Data centres link switches and servers in neighbouring racks over multimode fibre. They need a 100G QSFP28 SR4 optical transceiver, a hot-plug module that turns four electrical lanes into light and four lanes of light back. A technician changes it from the aisle with one hand and no tools, while the host runs and the neighbouring ports stay cabled. Ports stand 22 mm apart.

The module enters a QSFP cage (SFF-8661). Its section is 18.35 x 8.5 mm, each within 0.1, for at least 52.4 mm from the contact end. The cage's stop meets it 4.2 mm from that end, and the cage's two side flaps hold it 29.6 mm before the stop. The card edge is 16.4 x 1.0 mm with 38 contacts at 0.8 mm (SFF-8679). It reaches 2.5 mm past the stop, its back 2.25 mm from the face opposite the host's heat sink. The front takes a pinless MPO-12 plug (IEC 61754-7) with a sleeve of 12.4 x 7.7 mm.

The front must not leak radio noise. The maker assembles boards and optics in clean rooms and buys from casting, machining, moulding, extrusion, sheet-metal, spring, plating, laminate and die-cutting suppliers.

| Target | Limit |
|---|---|
| Yearly volume | 200,000 |
| Data, each way | 4 x 25.78 Gb/s, 850 nm, 100 m of OM4 |
| Whole length, with whatever the hand holds | 155 mm |
| Width x height outside the cage | 21 x 14 mm |
| Mass | 60 g |
| Pull held by the cage flaps | 125 N |
| Pull of the hand when removing it | 30 N |
| Pull on the fibre plug | 50 N |
| Push of the plug's own spring | 12 N |
| Supply | 3.3 V, 3.5 W at most |
| Case temperature | -40 to 85 °C |

**Design reasoning**

## What the cage, the plug and the hand demand

The cage fixes the section, the stop, the flap position and the card edge. Three forces need separate paths:

- The flaps hold 125 N on the housing.
- The hand pulls 30 N through the release.
- The plug pushes in with 12 N and may be pulled with 50 N. Neither force may reach the glued optics.

Heat has one good exit, the face under the host's sink. The dies therefore go on the side of the board that looks at that face.

## Where light meets copper

The chips sit near the contacts, and a short fibre ribbon runs forward to the port. From card edge to bond pads is 76.3 - 61.55 = 14.8 mm.

| Choice | Taken | Alternative | Why it loses |
|---|---|---|---|
| Place of the dies | near the contacts, with a ribbon | directly behind the port | over 45 mm of 25 Gb/s track, and the plug's 12 N would bear on the lens glue |
| Release | slider with a long tab | lever at the nose | between plug sleeves there is 22 - 12.4 = 9.6 mm, too little for a finger |
| Housing | two zinc castings | folded sheet | one thickness cannot form ledges, heat pedestals and latch pockets |
| Rear closure | toes under posts | two more screws | beside the card there is (18.35 - 16.4)/2 = 0.98 mm, less than an M2 thread |
| Plug hooks | in a plastic socket | cast in the housing | 0.5% strain in zinc is about 425 MPa, past its yield |

## A ribbon that carries no force

The plug pushes on an 8 mm MT ferrule. A steel keeper behind it bears on a shoulder of the shell over about 5 mm², so 12 N gives 2.4 MPa. The keeper also holds the two guide pins.

The ribbon is free over 33.7 mm and takes a cosine bow 1.5 mm high. Its tightest radius is 33.7²/(0.75 x 4π²) = 38 mm and its slack is 0.16 mm. That slack has to cover board play, heat and cutting scatter, so finished jumpers are sorted into length classes of 0.05 mm.

At the inner end a 4 mm ferrule sits on two posts of the lens block, and a spring clip presses it home. The block turns the beam at a 45° face. With an index of 1.64 total reflection starts at 37.6°, so the face needs no mirror coating.

## Letting go of the flaps

A steel strip slider has an arm in each side groove and a bridge under the nose. At rest the flaps drop into pockets in front of the shoulders.

A pull moves the slider 2.5 mm. Its 25° ramp fingers come out of slots in the shoulders and lift the flaps. The flap must rise 0.675 mm to reach the shoulder's sloped edge, which takes about 1.5 mm of travel. Lugs then meet the ends of their notches, and the same pull draws the module out.

Each return spring is 0.25 mm wire, 1.6 mm outside, with 22 active coils. Its rate is 69,000 x 0.25⁴/(8 x 1.35³ x 22) = 0.62 N/mm. Compressed from 11.2 to 9.5 mm it gives 1.1 N, and at 7.0 mm 2.6 N. It is solid at about 6 mm.

The tab's two straps are 1.6 x 2.5 mm and pass 1.7 mm clear of the plug's sleeve on each side. At 30 N they carry about 3.9 MPa and stretch 3.9/150 x 31 = 0.8 mm.

## Getting the heat out

The driver, amplifier and lasers give off 0.9 + 0.8 + 0.06 = 1.76 W. Copper planes lead it to bare lands beside the lens. Two gel films 0.2 mm thick pass it to pedestals in the shell. Over about 36 mm² at 6 W/mK that is 0.9 K/W, or 1.6 K if all of it goes that way.

A pad behind the chips takes some heat to the cover and presses the board onto its ledges. It is squeezed from 1.5 to 1.15 mm, or 23%.

## Closing the case

The cover's toes hook under two overhanging posts at the rear, and two M2 x 8 screws close the front, with 5.1 mm of thread engaged. Conductive beads in the long seams are squeezed from 0.8 to 0.6 mm. A gasket round the ferrule goes from 1.5 to 1.2 mm. The shell's seam falls away by 0.1 mm toward the posts, so the beads and the pad push the toes up and take up casting scatter.

## Pieces and how they are made

| Piece | Material | Process and what it asks |
|---|---|---|
| Shell | zinc, copper and nickel plated | die casting with two side slides; draft, grooves open to a slide; tapped |
| Cover | the same | die casting, every feature along one pull |
| Latch slider | stainless 304, 0.4 mm | progressive die; bend radius of one thickness |
| Pull tab | TPU, Shore 55 D | moulded over the slider's slotted prongs |
| Return springs (2) | stainless 304 | coiled, closed ends |
| Circuit board | FR4, six layers, 1.0 mm | notches routed within 0.05 mm |
| Lens block | PPSU, clear | injection moulding with one slide |
| MPO socket | PPS-GF40 | moulded along its axis, blades through the back |
| Ferrule clip | stainless spring steel 301, 0.2 mm | multi-slide; radius of four thicknesses |
| Pin keeper | stainless 304, 0.2 mm | blanked in one stroke |
| Shield gasket, thermal pad | filled silicone | steel-rule die from sheet |
| Label | polyester | steel-rule die |

Bought: the four dies, ferrules, ribbon, guide pins, screws, gel and seam beads.

## Order of assembly

1. Fix the ribbon in its ferrules, then add the keeper and pins.
2. Glue the dies to the board, bond their wires, then glue the lens over them. Add the ribbon unit, clip, gasket and socket.
3. Dispense beads and gel in the shell, and lower the optical unit in.
4. Tilt the slider and tab in from above and drop the springs into their pockets.
5. Stick the pad in the cover, hook the toes, swing the cover down and drive the screws.
6. Stick on the label.

## Check against the brief

| Target | Verdict |
|---|---|
| Cage fit | Met at nominal size: 18.35 x 8.5 mm, 18.39 over the ramp tips; 56.2 mm clear from the contact end. 1° more bend on each side would take the tips past 18.45 mm, so that angle needs a tighter limit |
| Change by one hand, host running | Room met: 22 - 19 = 3 mm between tabs. Hot plugging open: the 38 contacts, with staggered lengths, aren't in the model yet |
| Plug's sleeve | Met: 12.4 x 7.7 mm in a mouth of 13.0 x 8.6 mm |
| 155 mm long | Met: 137.5 mm, and 140 mm with the slider drawn |
| 21 x 14 mm outside the cage | Met: 19 x 12 mm |
| 60 g | Met: about 47 g |
| 125 N on the flaps | Met: 125/(4 x 1.2 x 0.675) = 39 MPa on the shoulders, where zinc yields at about 220; the cover's half puts about 15 MPa of shear in each screw |
| 30 N by hand | Met: tab 4 MPa in the straps and 5 MPa at the prong slots; slider about 160 MPa where the arm steps inward. TPU bears 40 MPa, and 304 yields at 205 or more |
| 50 N on the plug | To be tested, once the hook tips below are settled |
| 12 N plug push | Met at the keeper: 2.4 MPa. Not shown for the hooks, which hold the plug against it: they see about 180 x 12/50 = 43 MPa as long as it is in, so creep at 85 °C must be worked out |
| 3.5 W | To be tested: about 2.2 W estimated |
| -40 to 85 °C | Open at the laser, see below; the rest to be tested |
| Data and reach | To be tested |
| Radio noise | To be tested |
| 200,000 a year | Not shown: every made piece comes from repeat tooling or panel work, but tool capacity and clean-room time per module need a sum |

Weak spots:

- **Laser heat.** The laser is estimated at 94 °C in a case of 85 °C, so the array must be an industrial grade for at least 95 °C. That leaves almost no margin, so a higher grade or a better heat path must be found before release.
- **Hook tips.** At 50 N each has 26 MPa of direct tension. The catch is offset by 0.5 mm, which could bring the total near 180 MPa, close to the plastic's strength, if the plug's sleeve gave no support. That support must be calculated; if it falls short, the hooks need more width or a stronger plastic.
- **Sorted jumpers.** Sorting by length adds a step and stock.
- **Thin walls.** The shell has 0.5 mm between screw thread and arm groove.
- **Sealing.** Nothing is hermetic, and the contact end relies on the cage for shielding.

design.py (build123d, millimetres) builds the pieces and their assembly, and ends with product, the parts list, where each made piece names the folder of its shop programs. Its other words: bodies: what moves as one, the first standing still; joins: how the copies of a body hold; joints: a tree, each at 0 in the pose drawn; flexible: thin and springy; stops: copies that meet at the end of a range; springs: their two ends; cables: drawn only; order: each copy with the way it comes from, and how far; show: about six seconds of the product at work; stands: false if it is held, hung or bolted down; mounted: what a wall, door or bench holds; part_of: the larger machine; limbs: a latch, tab or flap that bends as part of its piece; yearly: how many are made in a year; spec: the ratings, loads, sizes and flows of such a product; turn: leaves its place by turning; tools: tool points with their payload; tolerances: datums, sizes and fits that matter, by piece.

FILE: design.py
"""100G QSFP28 SR4 optical transceiver, label side up, nose at x = 0, contacts toward +x."""
from math import cos, pi, radians, sin, tan

from build123d import *


# QSFP module, SFF-8661
WIDTH, HEIGHT, LENGTH = 18.35, 8.5, 78
HALF = WIDTH / 2
BASE = 2.3  # the heat-sink face stands so far over the nose block's
TOP = BASE + HEIGHT
STOP_X, STOP_DEPTH = LENGTH - 4.2, 1.5
SHOULDER_X = STOP_X - 29.6  # latch shoulders
CARD_X, CARD_HALF, CARD_T = STOP_X + 2.5, 8.2, 1.0
CARD_BACK = TOP - 2.25
CARD_FACE = CARD_BACK - CARD_T
BITE_X, BITE_PITCH, BITE_D = 71.5, 0.85, 0.5  # where the card breaks from its panel

# Shell and cover
SEAM, EDGE_R, DRAFT, CORE_DRAFT, FLOOR_R = TOP - 3, 0.3, 1, 3, 0.4
NOSE_TOP, NOSE_X, SLOPE_X = TOP + 1.2, 10.9, 13.3
CHIN_X, PARTING_Z, LEAN = 19.5, 1, 0.15  # the shell's nose block and the draft of its front
FLOOR, CEILING = BASE + 0.8, TOP - 0.9
POST_X, REAR_X, POST_Y = 66.5, 70, 8.3
TOE_X, TOE_Z, POST_Z = 68.4, 8.8, 10
LIP_Z, RAIL, NOTCH_W, NOTCH_H = BASE + 2.4, 0.8, 1.8, 1
WINDOW, WINDOW_X, WINDOW_Y = 1.8, 74.9, 6.2
TONGUE_X, TONGUE_HALF, TONGUE_T = 76, 6.8, 0.7
LABEL_X, LABEL_L, LABEL_W, LABEL_T, LABEL_R, RECESS = 43.2, 29.5, 15, 0.1, 1.2, 0.15
SCREW_X, SCREW_Y, SCREW_D, SCREW_L, HEAD_D, SINK_D = 17.6, 7, 2, 8, 3.5, 3.7
TAP_DEPTH, PILOT_D, PILOT_DEPTH = 5.7, 1.6, 6.3
BAY_X, BAY_HALF, LEDGE_Y, CARD_GAP = 20.4, 5, 6.85, 0.2
BEAD_D, BEAD_SQUEEZED, BEAD_GROOVE, BEAD_FRONT_Y, BEAD_REAR_Y = 0.8, 0.6, 1, 5.55, 8  # the seam's gaskets
SEAM_RELIEF = 0.1  # the cover's rear rides on the gaskets, which press its toes up under the posts

# Board and optical engine
BOARD_X, NECK_HALF, STEP_X, BOARD_HALF, WIDE_X, BEVEL = 36, 4.8, 46.5, 7.5, 67, 0.3
RIB_X, RIB_Y, RIB_D = 63.5, 6.9, 1.5
RIB_R, ROUTED = RIB_D / 2 - 0.03, 0.05  # the plated ribs slip into the board's notches, which are routed to plus or minus ROUTED
LENS_X, LENS_L, LENS_W, LENS_H, LENS_WALL, LENS_POST, POST_D = 56, 7.2, 8.6, 3.3, 1, 1.4, 0.695
BEAM_H, MIRROR_X = 1.8, 2.6
AXIS = CARD_FACE - BEAM_H
ARRAY_X, ARRAY_Y, ARRAY = LENS_X + MIRROR_X, 1, (0.3, 1, 0.15)
LENSLET_R, LENSLET_SAG, INDEX = 0.25, 0.03, 1.64
LENSLET_X = LENSLET_R / (INDEX - 1) + LENSLET_SAG  # fibres and arrays each lie in their lenslets' focus
LENS_ROOM = ARRAY[2] + LENSLET_X
CHIP_X, CHIP_Y, CHIP = ARRAY_X + 1.4, 1.8, (2.2, 3, 0.25)
BOND_X, SUPPLY_X, BOND_PITCH, PAIR = CHIP_X + 1.55, CHIP_X - 1.55, 0.75, 0.25  # the board's bond pads
LANE_YS = [CHIP_Y + (k - 1.5) * BOND_PITCH for k in range(4)]
GROUND_YS = [CHIP_Y + (k - 2) * BOND_PITCH for k in range(5)]
SUPPLY_YS = [1.75 + k * BOND_PITCH / 2 for k in range(5)]
GEL_X, GEL_Y, GEL_L, GEL_W, GEL_T = 57.4, 5.75, 9, 2.1, 0.2  # on ground lands each side of the lens, toward the heat-sink face
PAD_L, PAD_W, PAD_R, PAD_T, PAD_SQUEEZED, PAD_X = 6, 10, 0.8, 1.5, 1.15, CHIP_X + 1  # behind the chips; it presses the board onto the shell's ledges
CATCH_L, CATCH_W, CATCH_H = 1.2, 1.6, 0.5
CATCH_LAND, CLIP_LEAD = 0.2, 0.7  # one ramp from the lens block's top to its barb spreads the clip
LENS_GATE_X, LENS_GATE_W, VESTIGE = LENS_L - 1.5, 1.6, 0.5  # the gates of lens block and socket stand proud by VESTIGE at most
CLIP_T, CLIP_R, CLIP_W, CLIP_H, CLIP_LEAN, CLIP_FLARE, CLIP_REAR_LEAN, CLIP_TIP = 0.2, 0.8, 8, 3.9, 20, 20, 6, 0.9
CLIP_FREE = 8  # degrees at both corners: 0.7 of preload, 8 N
EYE_W, EYE_Z0, EYE_Z1, FINGER_H = CATCH_W + 0.2, BEAM_H - 0.1, BEAM_H + CATCH_L, BEAM_H + 0.6  # the clip's window and fingers

# MT ferrule, IEC 61754-5
MT_W, MT_H, MT_L, MT_SHORT, FLANGE_W, FLANGE_H, FLANGE_L = 6.4, 2.5, 8, 4, 7, 3, 2
PIN_D, PIN_PITCH, PIN_OUT, NECK_D, PIN_HEAD = 0.7, 4.6, 2.2, 0.4, 0.6
FIBRES, FIBRE_PITCH, FIBRE_D, BARE, RIBBON_W, RIBBON_T = 12, 0.25, 0.125, 3, 3.1, 0.3
BOW = 1.5  # 0.16 of slack and R 38; jumpers are picked from length classes of 0.05, which keeps R over 30
KEEPER_T, KEEPER_R, RIBBON_SLOT = 0.2, 0.15, 3.4

# MPO port, IEC 61754-7
PORT_W, PORT_H, PORT_R, KEY_W, KEY_Z = 8.7, 5.1, 0.9, 3.1, 3.25
MOUTH_HALF, MOUTH_Z = 6.5, 4.3
CATCH_X, MATED = 2, 8.3
FACE_X = CATCH_X + MATED
BULKHEAD_X = FACE_X + MT_L - FLANGE_L
KEEPER_X = FACE_X + MT_L
GASKET_W, GASKET_H, GASKET_R, GASKET_T, GASKET_SQUEEZED = 10.6, 8, 0.8, 1.5, 1.2
LEAD_IN, LEAD_IN_H = 0.5, 1.1  # ramps that squeeze the gasket as the halves close on it
BACK_T, BACK_HALF = 1.2, 7.1
BACK_X = BULKHEAD_X - GASKET_SQUEEZED - BACK_T
SOCKET_L, SOCKET_HALF, SOCKET_DRAFT, SOCKET_GRIP = BACK_X - CATCH_X, 5.9, 0.55, 0.02
GUIDE_X, PORT_FLOOR, FUNNEL, KEY_FUNNEL, FUNNEL_L, SIDE_WINDOW = 0.5, MATED + 1, 0.9, 0.4, 1.6, 2.9
HOOK_Y, HOOK_ROOT_Y, HOOK_H, BARB_Y, BARB_L, BARB_BACK, BLADE = 4.8, 5.85, 2, 4.3, 1.4, 0.2, 0.65
HOOK_BACK_Y = 5.35  # 10.7 across, inside the sleeve's bore of 10.85 to 11.05
HOOK_SWING = 2.7  # degrees, to let the plug's ridges pass; its sleeve then locks the hooks

# Latch
STROKE, PLAY = 2.5, 0.1
STRIP, BEND_R, ARM_Y, ARM_Z, ARM_H, CORNER_R = 0.4, 0.4, 8.8, 6.4, 4, 0.2
GROOVE_Y = ARM_Y - STRIP / 2 - PLAY
BRIDGE_X0, BRIDGE_X1 = 2.5, 8.5
PRONG_X, PRONG_Z0, PRONG_Z1, KEY_SLOT_W, KEY_SLOT_H, KEY_SLOTS = -6.8, 1.3, 5.6, 1, 2.6, (-5.6, -3.6, -1.6)
DIP_X, DIP, DIP_ANGLE = 37, 0.8, 20
DIP_RUN = DIP / tan(radians(DIP_ANGLE))
RAMP_X, RAMP_L, RAMP_ANGLE, RAMP_H = SHOULDER_X + 0.1, 2.4, 25, 1.6
LEAD_OFF_L, LEAD_OFF = 0.7, 0.3  # on the shoulder's edge: a flap that is lifted this near to flush rides off
LUG_X0, LUG_X1, LUG_H = 41, 43, 1.2
SPRING_X, SPRING_Y, SPRING_D, SPRING_WIRE, SPRING_L, SPRING_FREE = 21.5, 7.55, 1.6, 0.25, 9.5, 11.2
POCKET_Y, POCKET_H = SPRING_Y - SPRING_D / 2 - 0.05, SPRING_D + 2 * PLAY
LANCE_X, LANCE_H, LANCE_Y, LANCE_L, RELIEF = SPRING_X + SPRING_L, 1.4, 6.85, 2.2, 0.5

# Pull tab
TAB_X0, TAB_X1, TAB_W, TAB_R, STRAP = -59.5, -0.6, 19, 5.2, 1.6
GRIP_X, GRIP_R, ROOT_X, ROOT_SLOPE = -42, 1.8, -8.5, 2.7
GRIP_T, STRAP_H, ROOT_H = PRONG_Z0, 2.5, 6.6
GRIP_RIBS, GRIP_PITCH, GRIP_RIB_X, GRIP_RIB = 9, 1.55, -49.7, (10.5, 0.9, 0.4)

SIDES = (1, -1)
CUT = Mode.SUBTRACT


def block(xs, ys, zs, mode=Mode.ADD):
    """A box between two values on each axis."""
    with Locations(tuple(sum(v) / 2 for v in (xs, ys, zs))):
        return Box(*(abs(b - a) for a, b in (xs, ys, zs)), mode=mode)


def outline(points, plane=Plane.XY, r=0):
    """A polygon on a plane, its corners rounded by r."""
    with BuildSketch(plane) as sketch:
        Polygon(*points, align=None)
        if r:
            fillet(sketch.vertices(), r)
    return sketch.sketch


def plan(half, z, r=0):
    """An outline at height z, symmetric about the module's middle."""
    return outline([(x, -y) for x, y in half] + half[::-1], Plane.XY.offset(z), r)


def rectangle(x0, x1, half, z, r=0):
    return plan([(x0, half), (x1, half)], z, r)


def across(points, ys=(-WIDTH, WIDTH), r=0, mode=Mode.ADD):
    """A side profile of (x, z) points, extruded between two values of y."""
    return extrude(outline(points, Plane.XZ.offset(-ys[0]), r), ys[1] - ys[0], dir=(0, 1, 0), mode=mode)


def drafted(sketch, amount, angle, mode=Mode.ADD, r=0):
    """An extrusion that narrows by angle, or widens if that is negative; r rounds the edge where it starts."""
    start = Plane(sketch.faces()[0])
    start = start if amount > 0 else -start
    for face in sketch.faces():
        with BuildPart() as prism:
            extrude(face, abs(amount), dir=start.z_dir)
            draft([f for f in prism.faces() if abs(f.normal_at().dot(start.z_dir)) < 0.5], start, angle)
            if r:
                fillet(prism.faces().sort_by(Axis(start.origin, start.z_dir))[0].edges(), r)
        add(prism.part, mode=mode)


def board_plan(z, grow=0):
    half = [(BOARD_X, NECK_HALF), (STEP_X, NECK_HALF), (STEP_X + BOARD_HALF - NECK_HALF, BOARD_HALF),
            (WIDE_X, BOARD_HALF), (WIDE_X + CARD_HALF - BOARD_HALF, CARD_HALF), (CARD_X, CARD_HALF)]
    with BuildSketch(Plane.XY.offset(z)) as sketch:
        add(plan(half, 0, 0.5))
        if grow:
            offset(amount=grow)
    return sketch.sketch


def bead_line(side=1, past=0):
    """A seam gasket's way from the bulkhead to the toe, seen from above."""
    half = [(BAY_X + 0.2 - past, BEAD_FRONT_Y), (STEP_X + 0.1, BEAD_FRONT_Y), (STEP_X + 0.1 + BEAD_REAR_Y - BEAD_FRONT_Y, BEAD_REAR_Y), (POST_X - 0.3 + past, BEAD_REAR_Y)]
    return [(x, side * y) for x, y in half]


def lead_in(x, half, way):
    """A ramp on the seam's edge of a wall that faces the nose."""
    across([(x - 0.2, SEAM - way * LEAD_IN_H), (x - 0.05, SEAM - way * LEAD_IN_H), (x + LEAD_IN, SEAM), (x - 0.2, SEAM)], (-half, half), mode=CUT)


def hollow(way, floor, gate=0):
    """Sinks the plug's mouth, the seat of the socket's back, the gasket's room and the board's bay into one half."""
    z, depth = AXIS - way * MOUTH_Z, way * HEIGHT
    seat, ear, room, step = BACK_X + BACK_T + PLAY, BACK_HALF + PLAY + gate, GASKET_W / 2 + 0.2, STEP_X + 1.1
    drafted(rectangle(-2, seat - 0.5, MOUTH_HALF, z), depth, -CORE_DRAFT, CUT, FLOOR_R)
    drafted(plan([(BACK_X, ear), (seat, ear), (seat, room), (BULKHEAD_X - 0.05, room)], z, 0.2), depth, -DRAFT, CUT)
    lead_in(BULKHEAD_X, room, way)
    drafted(plan([(BAY_X, BAY_HALF), (step, BAY_HALF), (step + LEDGE_Y - BAY_HALF, LEDGE_Y), (REAR_X - 1.1, LEDGE_Y)], floor, 0.6), depth, -CORE_DRAFT, CUT, FLOOR_R)


def arm_groove(side):
    """Guides a slider arm, and deepens into the pocket that the cage's flap drops into."""
    dip, floor = DIP_X - STROKE - 2 * PLAY, GROOVE_Y - DIP
    points = [(-1, GROOVE_Y), (dip, GROOVE_Y), (dip + DIP_RUN, floor), (SHOULDER_X, floor),
              (SHOULDER_X, HALF - LEAD_OFF), (SHOULDER_X + 2 * LEAD_OFF_L, HALF + LEAD_OFF), (SHOULDER_X, WIDTH), (-1, WIDTH)]
    with BuildPart() as groove:
        extrude(outline([(x, side * y) for x, y in points], Plane.XY.offset(ARM_Z)), ARM_H / 2 + PLAY, both=True)
    return groove.part


def side_pockets(side):
    """Arm groove, ramp slot, lug notch and spring pocket of the shell."""
    deep = (side * (GROOVE_Y - DIP), side * WIDTH)
    with BuildPart() as pockets:
        add(arm_groove(side))
        block((LUG_X0, RAMP_X + RAMP_L), deep, (ARM_Z - RAMP_H / 2 - PLAY, SEAM))
        block((LUG_X0 - STROKE - CORNER_R, LUG_X1 + CORNER_R), deep, (ARM_Z - ARM_H / 2 - CORNER_R, ARM_Z))
        block((LUG_X0 - STROKE, LUG_X1), deep, (ARM_Z - ARM_H / 2 - LUG_H - PLAY, ARM_Z))
        block((SPRING_X, LANCE_X + 1), (side * POCKET_Y, side * WIDTH), (ARM_Z - POCKET_H / 2, SEAM))
    return pockets.part


def post_face(gap=0):
    """The overhanging front of the shell's posts, from the seam upward; with a gap, the cover's toe, which lies close under the slope."""
    rise = gap * (POST_Z - TOE_Z) / (TOE_X - POST_X) - gap / 10
    return [(TOE_X - gap, SEAM - SEAM_RELIEF), (TOE_X - gap, TOE_Z + rise), (POST_X - gap, POST_Z + rise), (POST_X - gap, TOP)]


def shell_casting():
    with BuildPart() as shell:
        across([(0, PARTING_Z), (LEAN, 0), (CHIN_X, 0), (CHIN_X + BASE, BASE),
                (LENGTH - 0.2, BASE), (LENGTH, BASE + 0.2), (LENGTH, LIP_Z - 0.4), (LENGTH - 0.4, LIP_Z), (REAR_X, LIP_Z),
                (REAR_X - 0.1, TOP - 0.3), (REAR_X - 0.4, TOP), *post_face()[::-1], (STEP_X + 1, SEAM), (LEAN, SEAM)], (-HALF, HALF))
        fillet([e for e in shell.edges().filter_by(Axis.X) if e.center().Z < BASE + 0.01 or e.center().Z > TOP - 0.01], EDGE_R)
        fillet(shell.edges().filter_by(Axis.Y).filter_by_position(Axis.X, TOE_X - 0.01, TOE_X + 0.01), 0.4)
        # Stop face, notched rails and windows at the contact end
        extrude(rectangle(STOP_X, LENGTH + 1, HALF - RAIL, BASE + STOP_DEPTH, 0.3), STOP_DEPTH, dir=(0, 0, -1), mode=CUT)
        x0, x1 = STOP_X - NOTCH_W / 2, STOP_X + NOTCH_W / 2
        for side in SIDES:
            across([(x0, 0), (x1, 0), (x1, BASE + NOTCH_H), (x0, BASE + NOTCH_H)], (side * (HALF - 2 * RAIL), side * WIDTH), 0.5, CUT)
        with BuildSketch(Plane.XY.offset(BASE + STOP_DEPTH)), Locations((WINDOW_X, WINDOW_Y), (WINDOW_X, -WINDOW_Y)):
            RectangleRounded(WINDOW, WINDOW, 0.3)
        extrude(amount=2, mode=CUT)
        # Port, ferrule seat, ribbon slot, bay and board seat
        hollow(1, FLOOR)
        drafted(rectangle(BACK_X, KEEPER_X + KEEPER_T, FLANGE_W / 2 + PLAY, AXIS - FLANGE_H / 2 - PLAY), HEIGHT, -DRAFT, CUT)
        lead_in(KEEPER_X + KEEPER_T, FLANGE_W / 2 + PLAY, 1)
        drafted(rectangle(BACK_X, BAY_X + 1, PIN_PITCH / 2 + 0.55, AXIS - 0.6), HEIGHT, -DRAFT, CUT)
        for seat in (board_plan(CARD_FACE, PLAY), rectangle(POST_X - 0.4, REAR_X, POST_Y, CARD_FACE)):
            drafted(seat, 4, -DRAFT, CUT)
        block((WIDE_X, REAR_X), (0.4 - CARD_HALF, CARD_HALF - 0.4), (CARD_FACE - CARD_GAP, TOP), CUT)
        # Heat pedestals, the ribs that fit the board's notches, and the grooves of the seam's gaskets
        for side in SIDES:
            with BuildSketch(Plane.XY.offset(CARD_FACE - GEL_T)) as pedestal, Locations(((GEL_X - GEL_L / 2 - 0.4 + RIB_X) / 2, side * (GEL_Y + 0.5))):
                RectangleRounded(RIB_X - GEL_X + GEL_L / 2 + 0.4, GEL_W + 1.2, 0.8)
            drafted(pedestal.sketch, FLOOR - CARD_FACE + GEL_T, -CORE_DRAFT)
            rib = [(0, FLOOR), (RIB_R + 0.07, FLOOR), (RIB_R - 0.02, CARD_BACK - 0.4), (RIB_R - 0.2, CARD_BACK), (0, CARD_BACK)]
            revolve(outline(rib, Plane((RIB_X, side * RIB_Y, 0), (1, 0, 0), (0, -1, 0))), Axis((RIB_X, side * RIB_Y, 0), (0, 0, 1)))
            extrude(strip(bead_line(side, 0.2), BEAD_GROOVE, 0.5, Plane.XY.offset(SEAM - BEAD_SQUEEZED)), 2, dir=(0, 0, 1), mode=CUT)
        # Room between the pedestals for the lens block's gate
        drafted(rectangle(LENS_X + LENS_GATE_X - LENS_GATE_W / 2 - FLOOR_R, LENS_X + LENS_L + 1, LENS_W / 2 + VESTIGE + PLAY, FLOOR, FLOOR_R), HEIGHT, -CORE_DRAFT, CUT)
        # Room for the slider's bridge and arms
        with BuildPart(mode=CUT):
            block((-1, BRIDGE_X1 + 0.3), (-WIDTH, WIDTH), (-1, ARM_Z))
            with BuildSketch(Plane.YZ), Locations((0, STRIP + PLAY)):
                RectangleRounded(2 * GROOVE_Y, TOP, BEND_R, align=(Align.CENTER, Align.MIN))
            extrude(amount=CHIN_X, both=True, mode=CUT)
        add([side_pockets(side) for side in SIDES], mode=CUT)
    return shell.part


def make_shell():
    with BuildPart() as shell:
        add(shell_casting())
        with Locations(*[(SCREW_X, side * SCREW_Y, SEAM) for side in SIDES]):
            Hole(SCREW_D / 2, TAP_DEPTH)
            Hole(PILOT_D / 2, PILOT_DEPTH)
    return shell.part


def cover_outside():
    """The cover before it is hollowed."""
    inner = POST_Y - PLAY
    tongue = [(REAR_X, TONGUE_HALF), (TONGUE_X - 0.6, TONGUE_HALF), (TONGUE_X, TONGUE_HALF - 0.6)]
    toe = [(TOE_X + 1, SEAM - 1), (TOE_X - 0.2, SEAM - 1), *post_face(0.2)[1:3], (POST_X - 0.2, TOP + 1), (TOE_X + 1, TOP + 1)]
    with BuildPart() as cover:
        drafted(plan([(LEAN, HALF), (TOE_X, HALF), (TOE_X, inner), (REAR_X, inner), *tongue], SEAM), NOSE_TOP - SEAM, 0.6)
        across([(NOSE_X, NOSE_TOP), (SLOPE_X, TOP), (LENGTH, TOP), (LENGTH, NOSE_TOP)], mode=CUT)
        fillet([e for e in cover.edges() if e.bounding_box().min.Z > TOP - 0.01 and abs(e.center().Y) > HALF - 0.1], EDGE_R)
        chamfer([e for e in cover.edges() if e.center().Z > TOP - 0.01 and e.center().X > REAR_X + 1], 0.2)
        for side in SIDES:
            across(toe, (side * (inner - 0.03), side * WIDTH), 0.4, CUT)
        extrude(rectangle(LABEL_X - LABEL_L / 2 - 0.3, LABEL_X + LABEL_L / 2 + 0.3, LABEL_W / 2 + 0.3, TOP - RECESS, LABEL_R + 0.3), 1, mode=CUT)
        with Locations(*[(SCREW_X, side * SCREW_Y, TOP) for side in SIDES]):
            CounterSinkHole(SCREW_D / 2 + 0.1, SINK_D / 2, TOP - SEAM, 90)
    return cover.part


def make_cover():
    with BuildPart() as cover:
        add(cover_outside())
        block((REAR_X - 0.1, LENGTH), (-HALF, HALF), (SEAM, TOP - TONGUE_T), CUT)
        # Port with room for the socket's gate, bay, board seat, and the relief that lets the cover swing on its toes
        hollow(-1, CEILING, VESTIGE)
        extrude(board_plan(CARD_BACK + CARD_GAP, PLAY), -1, mode=CUT)
        block((POST_X, LENGTH), (-POST_Y, POST_Y), (SEAM, CARD_BACK + CARD_GAP), CUT)
        fillet(cover.edges().group_by(Axis.Z)[0].group_by(Axis.X)[-1], EDGE_R)
        # Tongues that close the ferrule's seat and the ribbon slot, and the heat pedestal
        extrude(rectangle(BULKHEAD_X + LEAD_IN, KEEPER_X, FLANGE_W / 2, SEAM), AXIS + FLANGE_H / 2 + PLAY - SEAM)
        drafted(rectangle(KEEPER_X + KEEPER_T + PLAY, BAY_X - 0.2, PIN_PITCH / 2 + 0.45, SEAM), AXIS + 0.6 - SEAM, CORE_DRAFT)
        extrude(rectangle(PAD_X - PAD_L / 2 - 0.3, PAD_X + PAD_L / 2 + 0.3, PAD_W / 2 + 0.3, CARD_BACK + PAD_SQUEEZED, 1), CEILING - CARD_BACK - PAD_SQUEEZED)
        # Lids of the spring pockets, upper halves of the latch shoulders, arm grooves, and pockets that keep the lugs from spreading
        dip = GROOVE_Y - DIP
        for side in SIDES:
            block((SPRING_X + 2 * PLAY, LANCE_X), (side * (POCKET_Y + PLAY), side * GROOVE_Y), (ARM_Z + POCKET_H / 2, SEAM))
            block((SHOULDER_X, RAMP_X + RAMP_L - 2 * PLAY), (side * (dip + PLAY), side * HALF), (ARM_Z + RAMP_H / 2 + PLAY, SEAM))
            add(arm_groove(side), mode=CUT)
            block((LUG_X0 - STROKE - 0.2, LUG_X1 + 0.2), (side * (dip - 0.2), side * (dip + STRIP + 2 * PLAY)), (SEAM, ARM_Z + ARM_H / 2 + LUG_H + 2 * PLAY), CUT)
    return cover.part

def arm_line():
    """The middle of a slider arm, seen from above: straight, dipped under the cage's flap, then the ramp."""
    low = ARM_Y - DIP
    return [(PRONG_X, ARM_Y), (DIP_X, ARM_Y), (DIP_X + DIP_RUN, low), (RAMP_X, low), (RAMP_X + RAMP_L * cos(radians(RAMP_ANGLE)), low + RAMP_L * sin(radians(RAMP_ANGLE)))]


def arm_profile():
    """A slider arm seen from the side, from the bridge's rear edge round to its front edge."""
    end, half = SHOULDER_X - 0.2, ARM_H / 2
    tip = [(LUG_X0, half), (LUG_X0, half + LUG_H), (LUG_X1, half + LUG_H), (LUG_X1, half), (end, half), (end, RAMP_H / 2), (RAMP_X + RAMP_L, RAMP_H / 2)]
    return [(BRIDGE_X1, ARM_Z - half), *[(x, ARM_Z - z) for x, z in tip], *[(x, ARM_Z + z) for x, z in tip[::-1]],
            (BRIDGE_X0, ARM_Z + half), (0, PRONG_Z1), (PRONG_X, PRONG_Z1), (PRONG_X, PRONG_Z0), (BRIDGE_X0, PRONG_Z0)]


def strip(points, t, r, plane):
    """The edge view of a bent strip of thickness t and inside radius r along its middle line."""
    with BuildSketch(plane) as sketch:
        with BuildLine():
            FilletPolyline(*points, radius=r + t / 2)
        trace(line_width=t)
    return sketch.sketch


def make_slider():
    with BuildPart() as slider:
        extrude(strip(arm_line(), STRIP, BEND_R, Plane.XY.offset(STRIP + BEND_R)), TOP, dir=(0, 0, 1))
        across([(BRIDGE_X1, 0), *arm_profile(), (BRIDGE_X0, 0)], r=CORNER_R, mode=Mode.INTERSECT)
        with BuildSketch(Plane.XZ), Locations(*[(x, (PRONG_Z0 + PRONG_Z1) / 2) for x in KEY_SLOTS]):
            SlotOverall(KEY_SLOT_H, KEY_SLOT_W, rotation=90)
        extrude(amount=-WIDTH, mode=CUT)
        # The lanced tab that the spring pushes on
        root = LANCE_X - BEND_R
        block((root - RELIEF, root + LANCE_L + RELIEF), (0, WIDTH), (ARM_Z - LANCE_H / 2 - RELIEF, ARM_Z + LANCE_H / 2 + RELIEF), CUT)
        extrude(strip([(root - 1, ARM_Y), (LANCE_X + STRIP / 2, ARM_Y), (LANCE_X + STRIP / 2, LANCE_Y)], STRIP, BEND_R, Plane.XY.offset(ARM_Z)), LANCE_H / 2, both=True)
        mirror(about=Plane.XZ)
        extrude(strip([(ARM_Y, 2), (ARM_Y, STRIP / 2), (-ARM_Y, STRIP / 2), (-ARM_Y, 2)], STRIP, BEND_R, Plane.YZ.offset(BRIDGE_X0)), BRIDGE_X1 - BRIDGE_X0, dir=(1, 0, 0))
    return slider.part


def tab_body():
    """The pull tab without the room of the slider's prongs."""
    def frame(inner_x, inner_r):
        with BuildSketch(Plane.XY.offset(GRIP_T)) as sketch:
            with Locations((TAB_X0, 0)):
                RectangleRounded(LENGTH, TAB_W, TAB_R, align=(Align.MIN, Align.CENTER))
            with Locations((inner_x, 0)):
                RectangleRounded(LENGTH, TAB_W - 2 * STRAP, inner_r, align=(Align.MIN, Align.CENTER), mode=CUT)
            split(bisect_by=Plane.YZ.offset(TAB_X1), keep=Keep.BOTTOM)
        return sketch.sketch

    with BuildPart() as tab:
        drafted(frame(TAB_X0 + STRAP, TAB_R - STRAP), ROOT_H - GRIP_T + 1, 0.6)
        across([(TAB_X0 - 3, STRAP_H), (ROOT_X - ROOT_SLOPE, STRAP_H), (ROOT_X, ROOT_H), (3, ROOT_H), (3, TOP), (TAB_X0 - 3, TOP)], r=1, mode=CUT)
        fillet([e for e in tab.edges(Select.NEW) if e.center().X < TAB_X1 - 0.2 and not e.bounding_box().size.X < 0.01 < abs(e.center().Y)], 0.4)
        drafted(frame(GRIP_X, GRIP_R), -GRIP_T, 0.6)
        fillet([e for e in tab.edges().group_by(Axis.Z)[0] if e.center().X < TAB_X1 - 0.2], 0.4)
        with BuildSketch(Plane.XY.offset(GRIP_T)), Locations((GRIP_RIB_X, 0)), GridLocations(GRIP_PITCH, 0, GRIP_RIBS, 1):
            SlotOverall(*GRIP_RIB[:2], rotation=90)
        extrude(amount=GRIP_RIB[2], taper=15)
        block((TAB_X0 - 1, TAB_X0 + 0.7), (-2, 2), (STRAP_H - 0.4, TOP), CUT)  # gate recess
    return tab.part


def make_pull_tab():
    with BuildPart() as tab:
        add(tab_body())
        add(make_slider(), mode=CUT)
    return tab.part


def make_spring():
    with BuildPart() as spring:
        with BuildSketch():
            Circle(SPRING_D / 2)
            Circle(SPRING_D / 2 - SPRING_WIRE, mode=CUT)
        extrude(amount=SPRING_L)
    return spring.part


def board_face():
    with BuildSketch() as face:
        add(board_plan(0))
        with Locations(*[(RIB_X, side * (RIB_Y + 1 - PLAY / 2)) for side in SIDES]):
            SlotCenterToCenter(2, RIB_D, rotation=90, mode=CUT)
        with Locations((BITE_X, 0)), GridLocations(BITE_PITCH, 2 * CARD_HALF, 3, 2):
            Circle(BITE_D / 2, mode=CUT)
    return face.sketch


def make_board():
    with BuildPart() as board:
        extrude(board_face(), CARD_T)
        for z, inward in ((0, 1), (CARD_T, -1)):
            across([(CARD_X - BEVEL, z), (CARD_X, z), (CARD_X, z + inward * BEVEL)], mode=CUT)
    return board.part


def make_die(size):
    with BuildPart() as die:
        Box(*size, align=(Align.CENTER, Align.CENTER, Align.MIN))
    return die.part


def make_lens():
    """Lenslets over the arrays, a 45 degree mirror, lenslets before the fibres, two posts for the ferrule, and a ramp and a barb for the clip."""
    lanes = [side * (ARRAY_Y + (k - 1.5) * FIBRE_PITCH) for side in SIDES for k in range(4)]
    sunk = LENSLET_R - LENSLET_SAG
    with BuildPart() as lens:
        for height in (LENS_H - BEAM_H, -BEAM_H):
            drafted(rectangle(0, LENS_L, LENS_W / 2, BEAM_H, 0.5), height, DRAFT)
        block((0, LENS_WALL), (-FLANGE_W / 2 - 0.3, FLANGE_W / 2 + 0.3), (0, LENS_H))
        block((LENS_L - 0.1, LENS_L + CATCH_H), (-CATCH_W / 2, CATCH_W / 2), (BEAM_H, BEAM_H + CATCH_L))
        across([(LENS_L - CLIP_LEAD, LENS_H), (LENS_L + CATCH_H, BEAM_H + CATCH_LAND), (LENS_L + CATCH_H, LENS_H)], mode=CUT)
        drafted(rectangle(LENS_WALL + 0.2, LENS_L - LENS_WALL + 0.2, LENS_W / 2 - LENS_WALL + 0.2, LENS_ROOM, 0.5), -LENS_ROOM, -CORE_DRAFT, CUT, 0.3)
        across([(MIRROR_X + BEAM_H - LENS_H, LENS_H), (MIRROR_X + 0.25, BEAM_H - 0.25), (MIRROR_X + 1.25, BEAM_H - 0.25), (MIRROR_X + 1.4, LENS_H)], (-2, 2), mode=CUT)
        block((0, LENSLET_X), (-1.75, 1.75), (BEAM_H - 0.5, BEAM_H + 0.5), CUT)
        with Locations(*[(MIRROR_X, y, LENS_ROOM + sunk) for y in lanes], *[(LENSLET_X + sunk, y, BEAM_H) for y in lanes]):
            Sphere(LENSLET_R)
        with BuildSketch(Plane.YZ), Locations((0, BEAM_H)), GridLocations(PIN_PITCH, 0, 2, 1):
            Circle(POST_D / 2)
        extrude(amount=-LENS_POST)
        chamfer(lens.edges().group_by(Axis.X)[0], 0.1)
    return lens.part


def make_ferrule(length):
    """Its face lies at x = 0."""
    with BuildPart() as ferrule:
        block((0, length), (-MT_W / 2, MT_W / 2), (-MT_H / 2, MT_H / 2))
        block((length - FLANGE_L, length), (-FLANGE_W / 2, FLANGE_W / 2), (-FLANGE_H / 2, FLANGE_H / 2))
        block((BARE, length), (-RIBBON_W / 2 - 0.03, RIBBON_W / 2 + 0.03), (-RIBBON_T / 2 - 0.03, RIBBON_T / 2 + 0.03), CUT)
        with BuildSketch(Plane.YZ):
            with GridLocations(PIN_PITCH, 0, 2, 1):
                Circle(PIN_D / 2)
            with GridLocations(FIBRE_PITCH, 0, FIBRES, 1):
                Circle(FIBRE_D / 2)
        extrude(amount=length, mode=CUT)
    return ferrule.part


def make_ribbon():
    """Twelve fibres, bare inside the ferrules; between them the slack takes a cosine bow, away from the board."""
    end, free = LENS_X - FACE_X - BARE, LENS_X - MT_SHORT - KEEPER_X
    with BuildPart() as ribbon:
        with BuildLine(Plane.XZ) as line:
            Line((BARE, 0), (MT_L, 0))
            Spline([(MT_L + free * k / 16, -BOW * sin(pi * k / 16) ** 2) for k in range(17)], tangents=((1, 0), (1, 0)))
            Line((MT_L + free, 0), (end, 0))
        with BuildSketch(Plane.YZ.offset(BARE)):
            Rectangle(RIBBON_W, RIBBON_T)
        sweep(path=line.wire())
        with BuildSketch(Plane.YZ, Plane.YZ.offset(end)), GridLocations(FIBRE_PITCH, 0, FIBRES, 1):
            Circle(FIBRE_D / 2)
        extrude(amount=BARE)
    return ribbon.part


def make_guide_pin():
    neck, r = MT_L + KEEPER_T + 0.02, PIN_D / 2
    with BuildPart() as pin:
        revolve(outline([(-PIN_OUT, 0), (-PIN_OUT, r - 0.2), (0.5 - PIN_OUT, r), (MT_L, r), (MT_L, NECK_D / 2),
                         (neck, NECK_D / 2), (neck, r), (neck + PIN_HEAD, r), (neck + PIN_HEAD, 0)]), Axis.X)
    return pin.part


def keeper_outline():
    """A plate with a slot for the ribbon; the pins' necks enter from its two ends, so it is captive once they stand in the ferrule."""
    w, h, pin, neck = FLANGE_W / 2, FLANGE_H / 2, PIN_PITCH / 2, NECK_D / 2 + PLAY / 2
    half = [(w, -h), (w, -neck), (pin - neck, -neck), (pin - neck, neck), (w, neck), (w, h), (RIBBON_SLOT / 2, h), (RIBBON_SLOT / 2, -RIBBON_T)]
    return half + [(-x, y) for x, y in half[::-1]]


def make_keeper():
    with BuildPart() as keeper:
        extrude(outline(keeper_outline(), r=KEEPER_R), KEEPER_T)
    return keeper.part


def clip_line():
    """The middle of the clip, seen from the side: flared tip, knee on the ferrule's back at x = 0, top, and the leg behind the lens."""
    knee = (CLIP_R + CLIP_T / 2) * (1 / cos(radians(CLIP_LEAN)) - 1) - CLIP_T / 2
    rear = MT_SHORT + LENS_L + CLIP_T / 2
    return [(knee - (BEAM_H - CLIP_TIP) * tan(radians(CLIP_FLARE)), CLIP_TIP), (knee, BEAM_H), (knee - (CLIP_H - BEAM_H) * tan(radians(CLIP_LEAN)), CLIP_H),
            (rear + (CLIP_H - CLIP_TIP) * tan(radians(CLIP_REAR_LEAN)), CLIP_H), (rear, CLIP_TIP)]


def make_clip():
    """Spans ferrule and lens block and covers the mirror; two fingers press the ferrule home, and a window snaps over the lens block's barb."""
    with BuildPart() as clip:
        extrude(strip(clip_line(), CLIP_T, CLIP_R, Plane.XZ), CLIP_W / 2, both=True)
        block((-2, 1), (-RIBBON_SLOT / 2, RIBBON_SLOT / 2), (0, FINGER_H), CUT)
        block((MT_SHORT + LENS_L - 1, LENGTH), (-EYE_W / 2, EYE_W / 2), (EYE_Z0, EYE_Z1), CUT)
    return clip.part


def socket_blades():
    """The two ways through the socket's back wall to the catches of its hooks."""
    with BuildPart() as blades:
        with BuildSketch(Plane.YZ.offset(BARB_BACK)) as slots, GridLocations(2 * HOOK_Y - BLADE, 0, 2, 1):
            Rectangle(BLADE, HOOK_H - 0.1)
        drafted(slots.sketch, SOCKET_L + BACK_T + 1, -SOCKET_DRAFT)
    return blades.part


def port_section(x, grow, key=False):
    """The room of the plug's housing, or of its key, across the port."""
    with BuildSketch(Plane.YZ.offset(x)) as sketch:
        if key:
            Rectangle(KEY_W + 2 * grow, KEY_Z + grow, align=(Align.CENTER, Align.MAX))
        else:
            RectangleRounded(PORT_W + 2 * grow, PORT_H + 2 * grow, PORT_R + grow)
    return sketch.sketch


def make_socket():
    """MPO port with funnel, key slot and two hooks, whose catches lie at x = 0; its floor grips the ferrule."""
    back, high, z = Plane.YZ.offset(SOCKET_L), 2 * (MOUTH_Z - PLAY), SIDE_WINDOW / 2
    with BuildPart() as socket:
        # Guides, whose corners wrap the plug's housing above and below the hooks
        with BuildSketch(back) as guides:
            RectangleRounded(2 * SOCKET_HALF, high, 1)
            with PolarLocations(0, 2):
                Polygon((BARB_Y - 0.1, -z), (HOOK_Y, -z), (HOOK_Y + 2, -z - 2), (HOOK_Y + 2, z + 2), (HOOK_Y, z), (BARB_Y - 0.1, z), align=None, mode=CUT)
        drafted(guides.sketch, GUIDE_X - SOCKET_L, SOCKET_DRAFT)
        for key, funnel in ((False, FUNNEL), (True, KEY_FUNNEL)):
            drafted(port_section(PORT_FLOOR, -0.04, key), -PORT_FLOOR, -SOCKET_DRAFT, CUT)
            loft([port_section(GUIDE_X, funnel, key), port_section(GUIDE_X + FUNNEL_L, 0, key)], mode=CUT)
        # Hooks, tapered to pass into the plug's sleeve
        with BuildPart():
            with BuildSketch(back) as hooks, GridLocations(HOOK_ROOT_Y + BARB_Y - 0.12, 0, 2, 1):
                Rectangle(HOOK_ROOT_Y - BARB_Y + 0.12, HOOK_H)
            drafted(hooks.sketch, -SOCKET_L - BARB_L, SOCKET_DRAFT)
            backs = [(-BARB_L, HOOK_BACK_Y - 0.2), (0.5 - BARB_L, HOOK_BACK_Y - 0.03), (GUIDE_X, HOOK_BACK_Y), (GUIDE_X + 0.6, HOOK_BACK_Y + 0.3), (SOCKET_L, HOOK_ROOT_Y - 0.01)]
            extrude(plan(backs, 0), HOOK_H, both=True, mode=Mode.INTERSECT)
            # Lead-in on the barbs, and the slope that lets the plug out once its sleeve is drawn back
            for half in ([(-BARB_L, HOOK_Y), (-0.45, BARB_Y - 0.02)], [(-BARB_BACK, BARB_Y - 0.02), (BARB_BACK, HOOK_Y)]):
                extrude(plan(half, 0), HOOK_H / 2, both=True, mode=CUT)
        with BuildSketch(back) as wall:
            RectangleRounded(2 * BACK_HALF, high, 0.5)
        extrude(wall.sketch, BACK_T)
        fillet([e for e in socket.edges().filter_by(Axis.Z) if abs(e.center().X - SOCKET_L) + abs(abs(e.center().Y) - HOOK_ROOT_Y) < 0.02 and abs(e.center().Z) < z], 0.4)
        add(socket_blades(), mode=CUT)
        block((MATED, SOCKET_L + BACK_T), ((SOCKET_GRIP - MT_W) / 2, (MT_W - SOCKET_GRIP) / 2), ((SOCKET_GRIP - MT_H) / 2, (MT_H - SOCKET_GRIP) / 2), CUT)
    return socket.part


def make_bead():
    """A seam gasket as dispensed, about its middle plane."""
    with BuildPart() as bead:
        with BuildLine() as line:
            FilletPolyline(*bead_line(), radius=0.5 + BEAD_GROOVE / 2)
        with BuildSketch(Plane.YZ.offset(bead_line()[0][0])), Locations((BEAD_FRONT_Y, 0)):
            Circle(BEAD_D / 2)
        sweep(path=line.wire())
    return bead.part


def make_gel():
    with BuildPart() as gel:
        extrude(rectangle(-GEL_L / 2, GEL_L / 2, GEL_W / 2, 0, 0.7), GEL_T)
    return gel.part


def make_gasket():
    with BuildPart() as gasket:
        with BuildSketch():
            RectangleRounded(GASKET_W, GASKET_H, GASKET_R)
            Rectangle(MT_W, MT_H, mode=CUT)
        extrude(amount=GASKET_T)
    return gasket.part


def make_thermal_pad():
    with BuildPart() as pad:
        extrude(rectangle(-PAD_L / 2, PAD_L / 2, PAD_W / 2, 0, PAD_R), PAD_T)
    return pad.part


def make_label():
    with BuildPart() as label:
        extrude(rectangle(-LABEL_L / 2, LABEL_L / 2, LABEL_W / 2, 0, LABEL_R), LABEL_T)
    return label.part


def make_screw():
    """M2 x 8 with a small countersunk head; the top of its head lies at z = 0."""
    r = SCREW_D / 2
    with BuildPart() as screw:
        revolve(outline([(0, 0), (HEAD_D / 2, 0), (r, r - HEAD_D / 2), (r, -SCREW_L), (0, -SCREW_L)], Plane.XZ), Axis.Z)
        for turn in (45, 135):
            with BuildSketch(Plane.XZ.rotated((0, 0, turn))):
                Polygon((-0.95, 0), (-0.3, -1), (0.3, -1), (0.95, 0), align=None)
            extrude(amount=0.22, both=True, mode=CUT)
    return screw.part


def on_board(x, y=0, h=0):
    """A place on the side of the board that carries the dies and faces the shell."""
    return Pos(x, 0, CARD_FACE) * Rot(180, 0, 0) * Pos(0, y, h)


def bond_wires():
    """From each chip to the board's pads, and straight to the anode and cathode of each channel of its array."""
    front, rear = CHIP_X - CHIP[0] / 2 + 0.1, CHIP_X + CHIP[0] / 2 - 0.1
    spans = [(rear, BOND_X, y, 0) for y in GROUND_YS + [lane + side * PAIR / 2 for lane in LANE_YS for side in SIDES]]
    spans += [(front, SUPPLY_X, y, 0) for y in SUPPLY_YS]
    spans += [(front, ARRAY_X + 0.1, ARRAY_Y + (k - 3.5) * FIBRE_PITCH / 2, ARRAY[2]) for k in range(8)]
    return [{"d": 0.025, "finish": "gold", "through": [["module", [x0, side * y, CARD_FACE - CHIP[2]], DOWN], ["module", [x1, side * y, CARD_FACE - h], UP]]}
            for x0, x1, y, h in spans for side in SIDES]


if __name__ == "__main__":
    gel, bead, spring, pin, screw = make_gel(), make_bead(), make_spring(), make_guide_pin(), make_screw()
    assembly = Compound(children=[
        Location() * make_shell(),  # Shell-1
        Location() * make_cover(),  # Cover-1
        *[Pos(SCREW_X, side * SCREW_Y, TOP - (SINK_D - HEAD_D) / 2) * screw for side in SIDES],  # Screw
        Pos(LABEL_X, 0, TOP - RECESS) * make_label(),  # Label-1
        Location() * make_slider(),  # Latch slider-1
        Location() * make_pull_tab(),  # Pull tab-1
        *[Pos(SPRING_X, side * SPRING_Y, ARM_Z) * Rot(0, 90, 0) * spring for side in SIDES],  # Return spring
        on_board(0, h=-CARD_T) * make_board(),  # Circuit board-1
        on_board(ARRAY_X, ARRAY_Y) * make_die(ARRAY),  # Laser array-1
        on_board(ARRAY_X, -ARRAY_Y) * make_die(ARRAY),
        on_board(CHIP_X, CHIP_Y) * make_die(CHIP),  # Driver chip-1
        on_board(CHIP_X, -CHIP_Y) * make_die(CHIP),  # Amplifier chip-1
        on_board(LENS_X) * make_lens(),  # Lens block-1
        Pos(FACE_X, 0, AXIS) * make_ferrule(MT_L),  # MT ferrule-1
        Pos(LENS_X, 0, AXIS) * Rot(0, 0, 180) * make_ferrule(MT_SHORT),  # Short ferrule-1
        Pos(FACE_X, 0, AXIS) * make_ribbon(),  # Fibre ribbon-1
        on_board(LENS_X - MT_SHORT) * make_clip(),  # Ferrule clip-1
        *[Pos(FACE_X, side * PIN_PITCH / 2, AXIS) * pin for side in SIDES],  # Guide pin
        Pos(KEEPER_X, 0, AXIS) * Rot(180, 0, 0) * Plane.YZ.location * make_keeper(),  # Pin keeper-1
        Pos(BACK_X + BACK_T, 0, AXIS) * Plane.YZ.location * make_gasket(),  # Shield gasket-1
        Pos(CATCH_X, 0, AXIS) * make_socket(),  # MPO socket-1
        Pos(PAD_X, 0, CARD_BACK) * make_thermal_pad(),  # Thermal pad-1
        *[on_board(GEL_X, side * GEL_Y) * gel for side in SIDES],  # Thermal gel
        *[Pos(0, 0, SEAM - BEAD_SQUEEZED + BEAD_D / 2) * Rot(turn, 0, 0) * bead for turn in (0, 180)],  # Seam gasket
    ])

UP, DOWN, FRONT, REAR = [0, 0, 1], [0, 0, -1], [-1, 0, 0], [1, 0, 0]
DIES = ["Laser array-1", "Photodiode array-1", "Driver chip-1", "Amplifier chip-1"]
GELS, BEADS = ["Thermal gel-1", "Thermal gel-2"], ["Seam gasket-1", "Seam gasket-2"]
product = {
    "name": "100G QSFP28 SR4 optical transceiver",
    "yearly": 200000,
    "pieces": {
        "Shell": {"folder": "shell", "material": "zinc", "finish": "nickel", "threads": [
            {"male": False, "d": SCREW_D, "pitch": 0.4, "from": [SCREW_X, side * SCREW_Y, SEAM], "to": [SCREW_X, side * SCREW_Y, SEAM - TAP_DEPTH]} for side in SIDES]},
        "Cover": {"folder": "cover", "material": "zinc", "finish": "nickel"},

        "Screw": {"bought": "countersunk cross screw M2 x 8, small head 3.5, A2, with locking patch", "material": "stainless steel 304", "finish": "stainless steel", "grams": 0.2,
                  "threads": [{"male": True, "d": SCREW_D, "pitch": 0.4, "from": [0, 0, -1.2], "to": [0, 0, -SCREW_L]}]},
        "Label": {"folder": "label", "material": "PET", "finish": "white plastic"},
        "Latch slider": {"folder": "latch_slider", "material": "stainless steel 304", "finish": "stainless steel"},
        "Pull tab": {"folder": "pull_tab", "material": "TPU", "finish": "black plastic"},  # Shore 55 D: 150 MPa stiff, 40 MPa strong
        "Return spring": {"folder": "return_spring", "material": "stainless steel 304", "finish": "stainless steel"},
        "Circuit board": {"folder": "circuit_board", "material": "FR4", "finish": "green plastic"},
        "Laser array": {"bought": "VCSEL array die 4 x 25 Gb/s 850 nm 0.06 W, industrial grade", "material": "gallium arsenide", "finish": "gold"},
        "Photodiode array": {"bought": "PIN photodiode array die 4 x 25 Gb/s 850 nm", "material": "gallium arsenide", "finish": "gold"},
        "Driver chip": {"bought": "VCSEL driver and retimer chip 4 x 25 Gb/s 0.9 W", "material": "silicon", "finish": "dark grey plastic", "grams": 0.004},  # a bare SiGe die
        "Amplifier chip": {"bought": "transimpedance amplifier and retimer chip 4 x 25 Gb/s 0.8 W", "material": "silicon", "finish": "dark grey plastic", "grams": 0.004},  # a bare SiGe die
        "Lens block": {"folder": "lens_block", "material": "PPSU", "finish": "clear"},
        "MT ferrule": {"bought": "MT ferrule, 12 fibres, multimode", "material": "PPS-GF40", "finish": "dark grey plastic", "grams": 0.25},
        "Short ferrule": {"bought": "short MT ferrule, 4 long, 12 fibres, multimode", "material": "PPS-GF40", "finish": "dark grey plastic", "grams": 0.12},
        "Fibre ribbon": {"bought": "fibre ribbon 12 x 50/125 OM4, bend-insensitive", "material": "glass", "finish": "#5fc4c8 plastic", "grams": 0.03},  # in acrylate
        "Ferrule clip": {"folder": "ferrule_clip", "material": "stainless spring steel 301", "finish": "stainless steel", "flexible": True},
        "Guide pin": {"bought": "MT guide pin 0.7 x 11", "material": "stainless steel 303", "finish": "stainless steel", "grams": 0.03},
        "Pin keeper": {"folder": "pin_keeper", "material": "stainless steel 304", "finish": "stainless steel"},
        "Shield gasket": {"folder": "shield_gasket", "material": "silicone", "finish": "grey rubber"},  # filled with nickel and graphite
        "MPO socket": {"folder": "mpo_socket", "material": "PPS-GF40", "finish": "black plastic"},
        "Thermal pad": {"folder": "thermal_pad", "material": "silicone", "finish": "#8fa6c4 rubber"},  # filled with ceramic, 5 W/mK
        "Thermal gel": {"bought": "dispensed thermal gel, insulating, 6 W/mK", "material": "silicone", "finish": "#c9d3e2 rubber", "grams": 0.012},
        "Seam gasket": {"bought": "form-in-place EMI gasket bead 0.8, soft nickel-graphite silicone, 0.15 N/mm at 25%", "material": "silicone", "finish": "grey rubber", "grams": 0.05},
    },
    "bodies": {"module": ["Shell-1"], "latch": ["Latch slider-1", "Pull tab-1"]},
    "joins": [["Pull tab-1", "Latch slider-1", "overmould"], ["Label-1", "Cover-1", "glue"], ["Lens block-1", "Circuit board-1", "glue"],
              *[[die, "Circuit board-1", "glue"] for die in DIES],  # silver epoxy
              ["Thermal pad-1", "Cover-1", "glue"],  # held by its own tack and the squeeze
              *[[copy, "Shell-1", "glue"] for copy in GELS + BEADS],  # they cure in place
              ["MPO socket-1", "MT ferrule-1", "press"], ["Pin keeper-1", "MT ferrule-1", "glue"],
              ["Fibre ribbon-1", "MT ferrule-1", "glue"], ["Fibre ribbon-1", "Short ferrule-1", "glue"],
              ["Ferrule clip-1", "Lens block-1", "snap"]],
    "joints": [{"name": "unlatch", "type": "slide", "on": "module", "moves": "latch", "at": [BRIDGE_X1, 0, ARM_Z], "axis": FRONT, "range": [0, STROKE]}],
    "stops": [{"joint": "unlatch", "at": at, "between": ["Latch slider-1", "Shell-1"]} for at in (0, STROKE)],
    "limbs": [{"name": f"hook {k}", "of": "MPO socket-1", "box": [[-BARB_L - 1, side * (BARB_Y + 1) - 1.05, -HOOK_H / 2 - 0.2], [SOCKET_L, side * (BARB_Y + 1) + 1.05, HOOK_H / 2 + 0.2]],
               "at": [SOCKET_L, side * (HOOK_Y + HOOK_ROOT_Y) / 2, 0], "axis": [0, 0, -side], "range": [0, HOOK_SWING]} for k, side in enumerate(SIDES, 1)],
    "springs": [{"copy": f"Return spring-{k}", "from": ["module", [SPRING_X, side * SPRING_Y, ARM_Z]],
                 "to": ["latch", [LANCE_X, side * SPRING_Y, ARM_Z]]} for k, side in enumerate(SIDES, 1)],
    "cables": bond_wires(),
    "order": [
        {"group": "jumper", "steps": [
            {"put": ["Fibre ribbon-1"]},
            {"put": ["MT ferrule-1"], "from": FRONT, "travel": 10},
            {"put": ["Short ferrule-1"], "from": REAR, "travel": 10},
            {"group": "pins", "steps": [{"put": ["Pin keeper-1"]}, *[{"put": [f"Guide pin-{k}"], "from": [0, side, 0], "travel": 4} for k, side in enumerate(SIDES, 1)]]},
            {"put": ["@pins"], "path": [[10.4, 0, 0], [0, 0, 5]]}]},
        {"group": "engine", "steps": [
            {"put": ["Circuit board-1"]},
            *[{"put": [die], "from": DOWN, "travel": 5} for die in DIES],
            {"put": ["Lens block-1"], "from": DOWN, "travel": 5},
            {"put": ["@jumper"], "from": FRONT, "travel": 5},
            {"put": ["Ferrule clip-1"], "from": DOWN, "travel": 5},
            {"put": ["Shield gasket-1"], "from": FRONT, "travel": 10},
            {"put": ["MPO socket-1"], "from": FRONT, "travel": 10}]},
        {"group": "latch", "steps": [{"put": ["Latch slider-1"]}, {"put": ["Pull tab-1"], "from": FRONT, "travel": 8}]},
        {"put": ["Shell-1"]},
        {"put": BEADS, "from": UP, "travel": 8},
        {"put": GELS, "from": UP, "travel": 8},
        {"put": ["@engine"], "from": UP, "travel": 12},
        {"put": ["@latch"], "turn": {"at": [BRIDGE_X1, 0, STRIP], "axis": [0, -1, 0], "angle": 8}, "path": [[-10, 0, 0], [0, 0, 14]]},
        {"put": ["Return spring-1", "Return spring-2"], "from": UP, "travel": 5},
        {"group": "lid", "steps": [{"put": ["Cover-1"]}, {"put": ["Thermal pad-1"], "from": DOWN, "travel": 5}]},
        {"put": ["@lid"], "turn": {"at": [TOE_X - 0.6, 0, SEAM + 0.4], "axis": [0, 1, 0], "angle": 5}, "path": [[-2, 0, 0.6], [0, 0, 8]]},
        {"put": ["Screw-1", "Screw-2"], "from": UP, "travel": 10},
        {"put": ["Label-1"], "from": UP, "travel": 3}],
    "show": [*[{"move": {"hook 1": at, "hook 2": at}, "seconds": 0.6} for at in (HOOK_SWING, 0)],
             *[{"move": {"unlatch": at}, "seconds": 1.2} for at in (STROKE, 0, STROKE, 0)]],
    "tolerances": {"Circuit board": {"features": [{"at": [RIB_X, side * (RIB_Y - PLAY / 2), CARD_T / 2], "d": RIB_D, "size": [-ROUTED, ROUTED]} for side in SIDES]}},
    "stands": False, "mounted": ["Shell-1"], "part_of": "network switch",
    "spec": {"size": [LENGTH - TAB_X0, TAB_W, NOSE_TOP], "grams": 47, "volts": 3.3, "watts": 3.5,
             "loads": [{"on": "Pull tab-1", "newtons": 30, "way": FRONT, "at": [GRIP_RIB_X, 0, GRIP_T]}, {"on": "Shell-1", "newtons": 125, "way": FRONT},
                       {"on": "MT ferrule-1", "newtons": 11.8, "way": REAR}, {"on": "MPO socket-1", "newtons": 50, "way": FRONT}],
             "mates": [["Shell-1", "QSFP module"], ["MPO socket-1", "MPO adapter"], ["MT ferrule-1", "MT ferrule"]],
             "swap": {"pull": FRONT, "grip": "Pull tab-1", "release": "unlatch", "tools": False}},
}
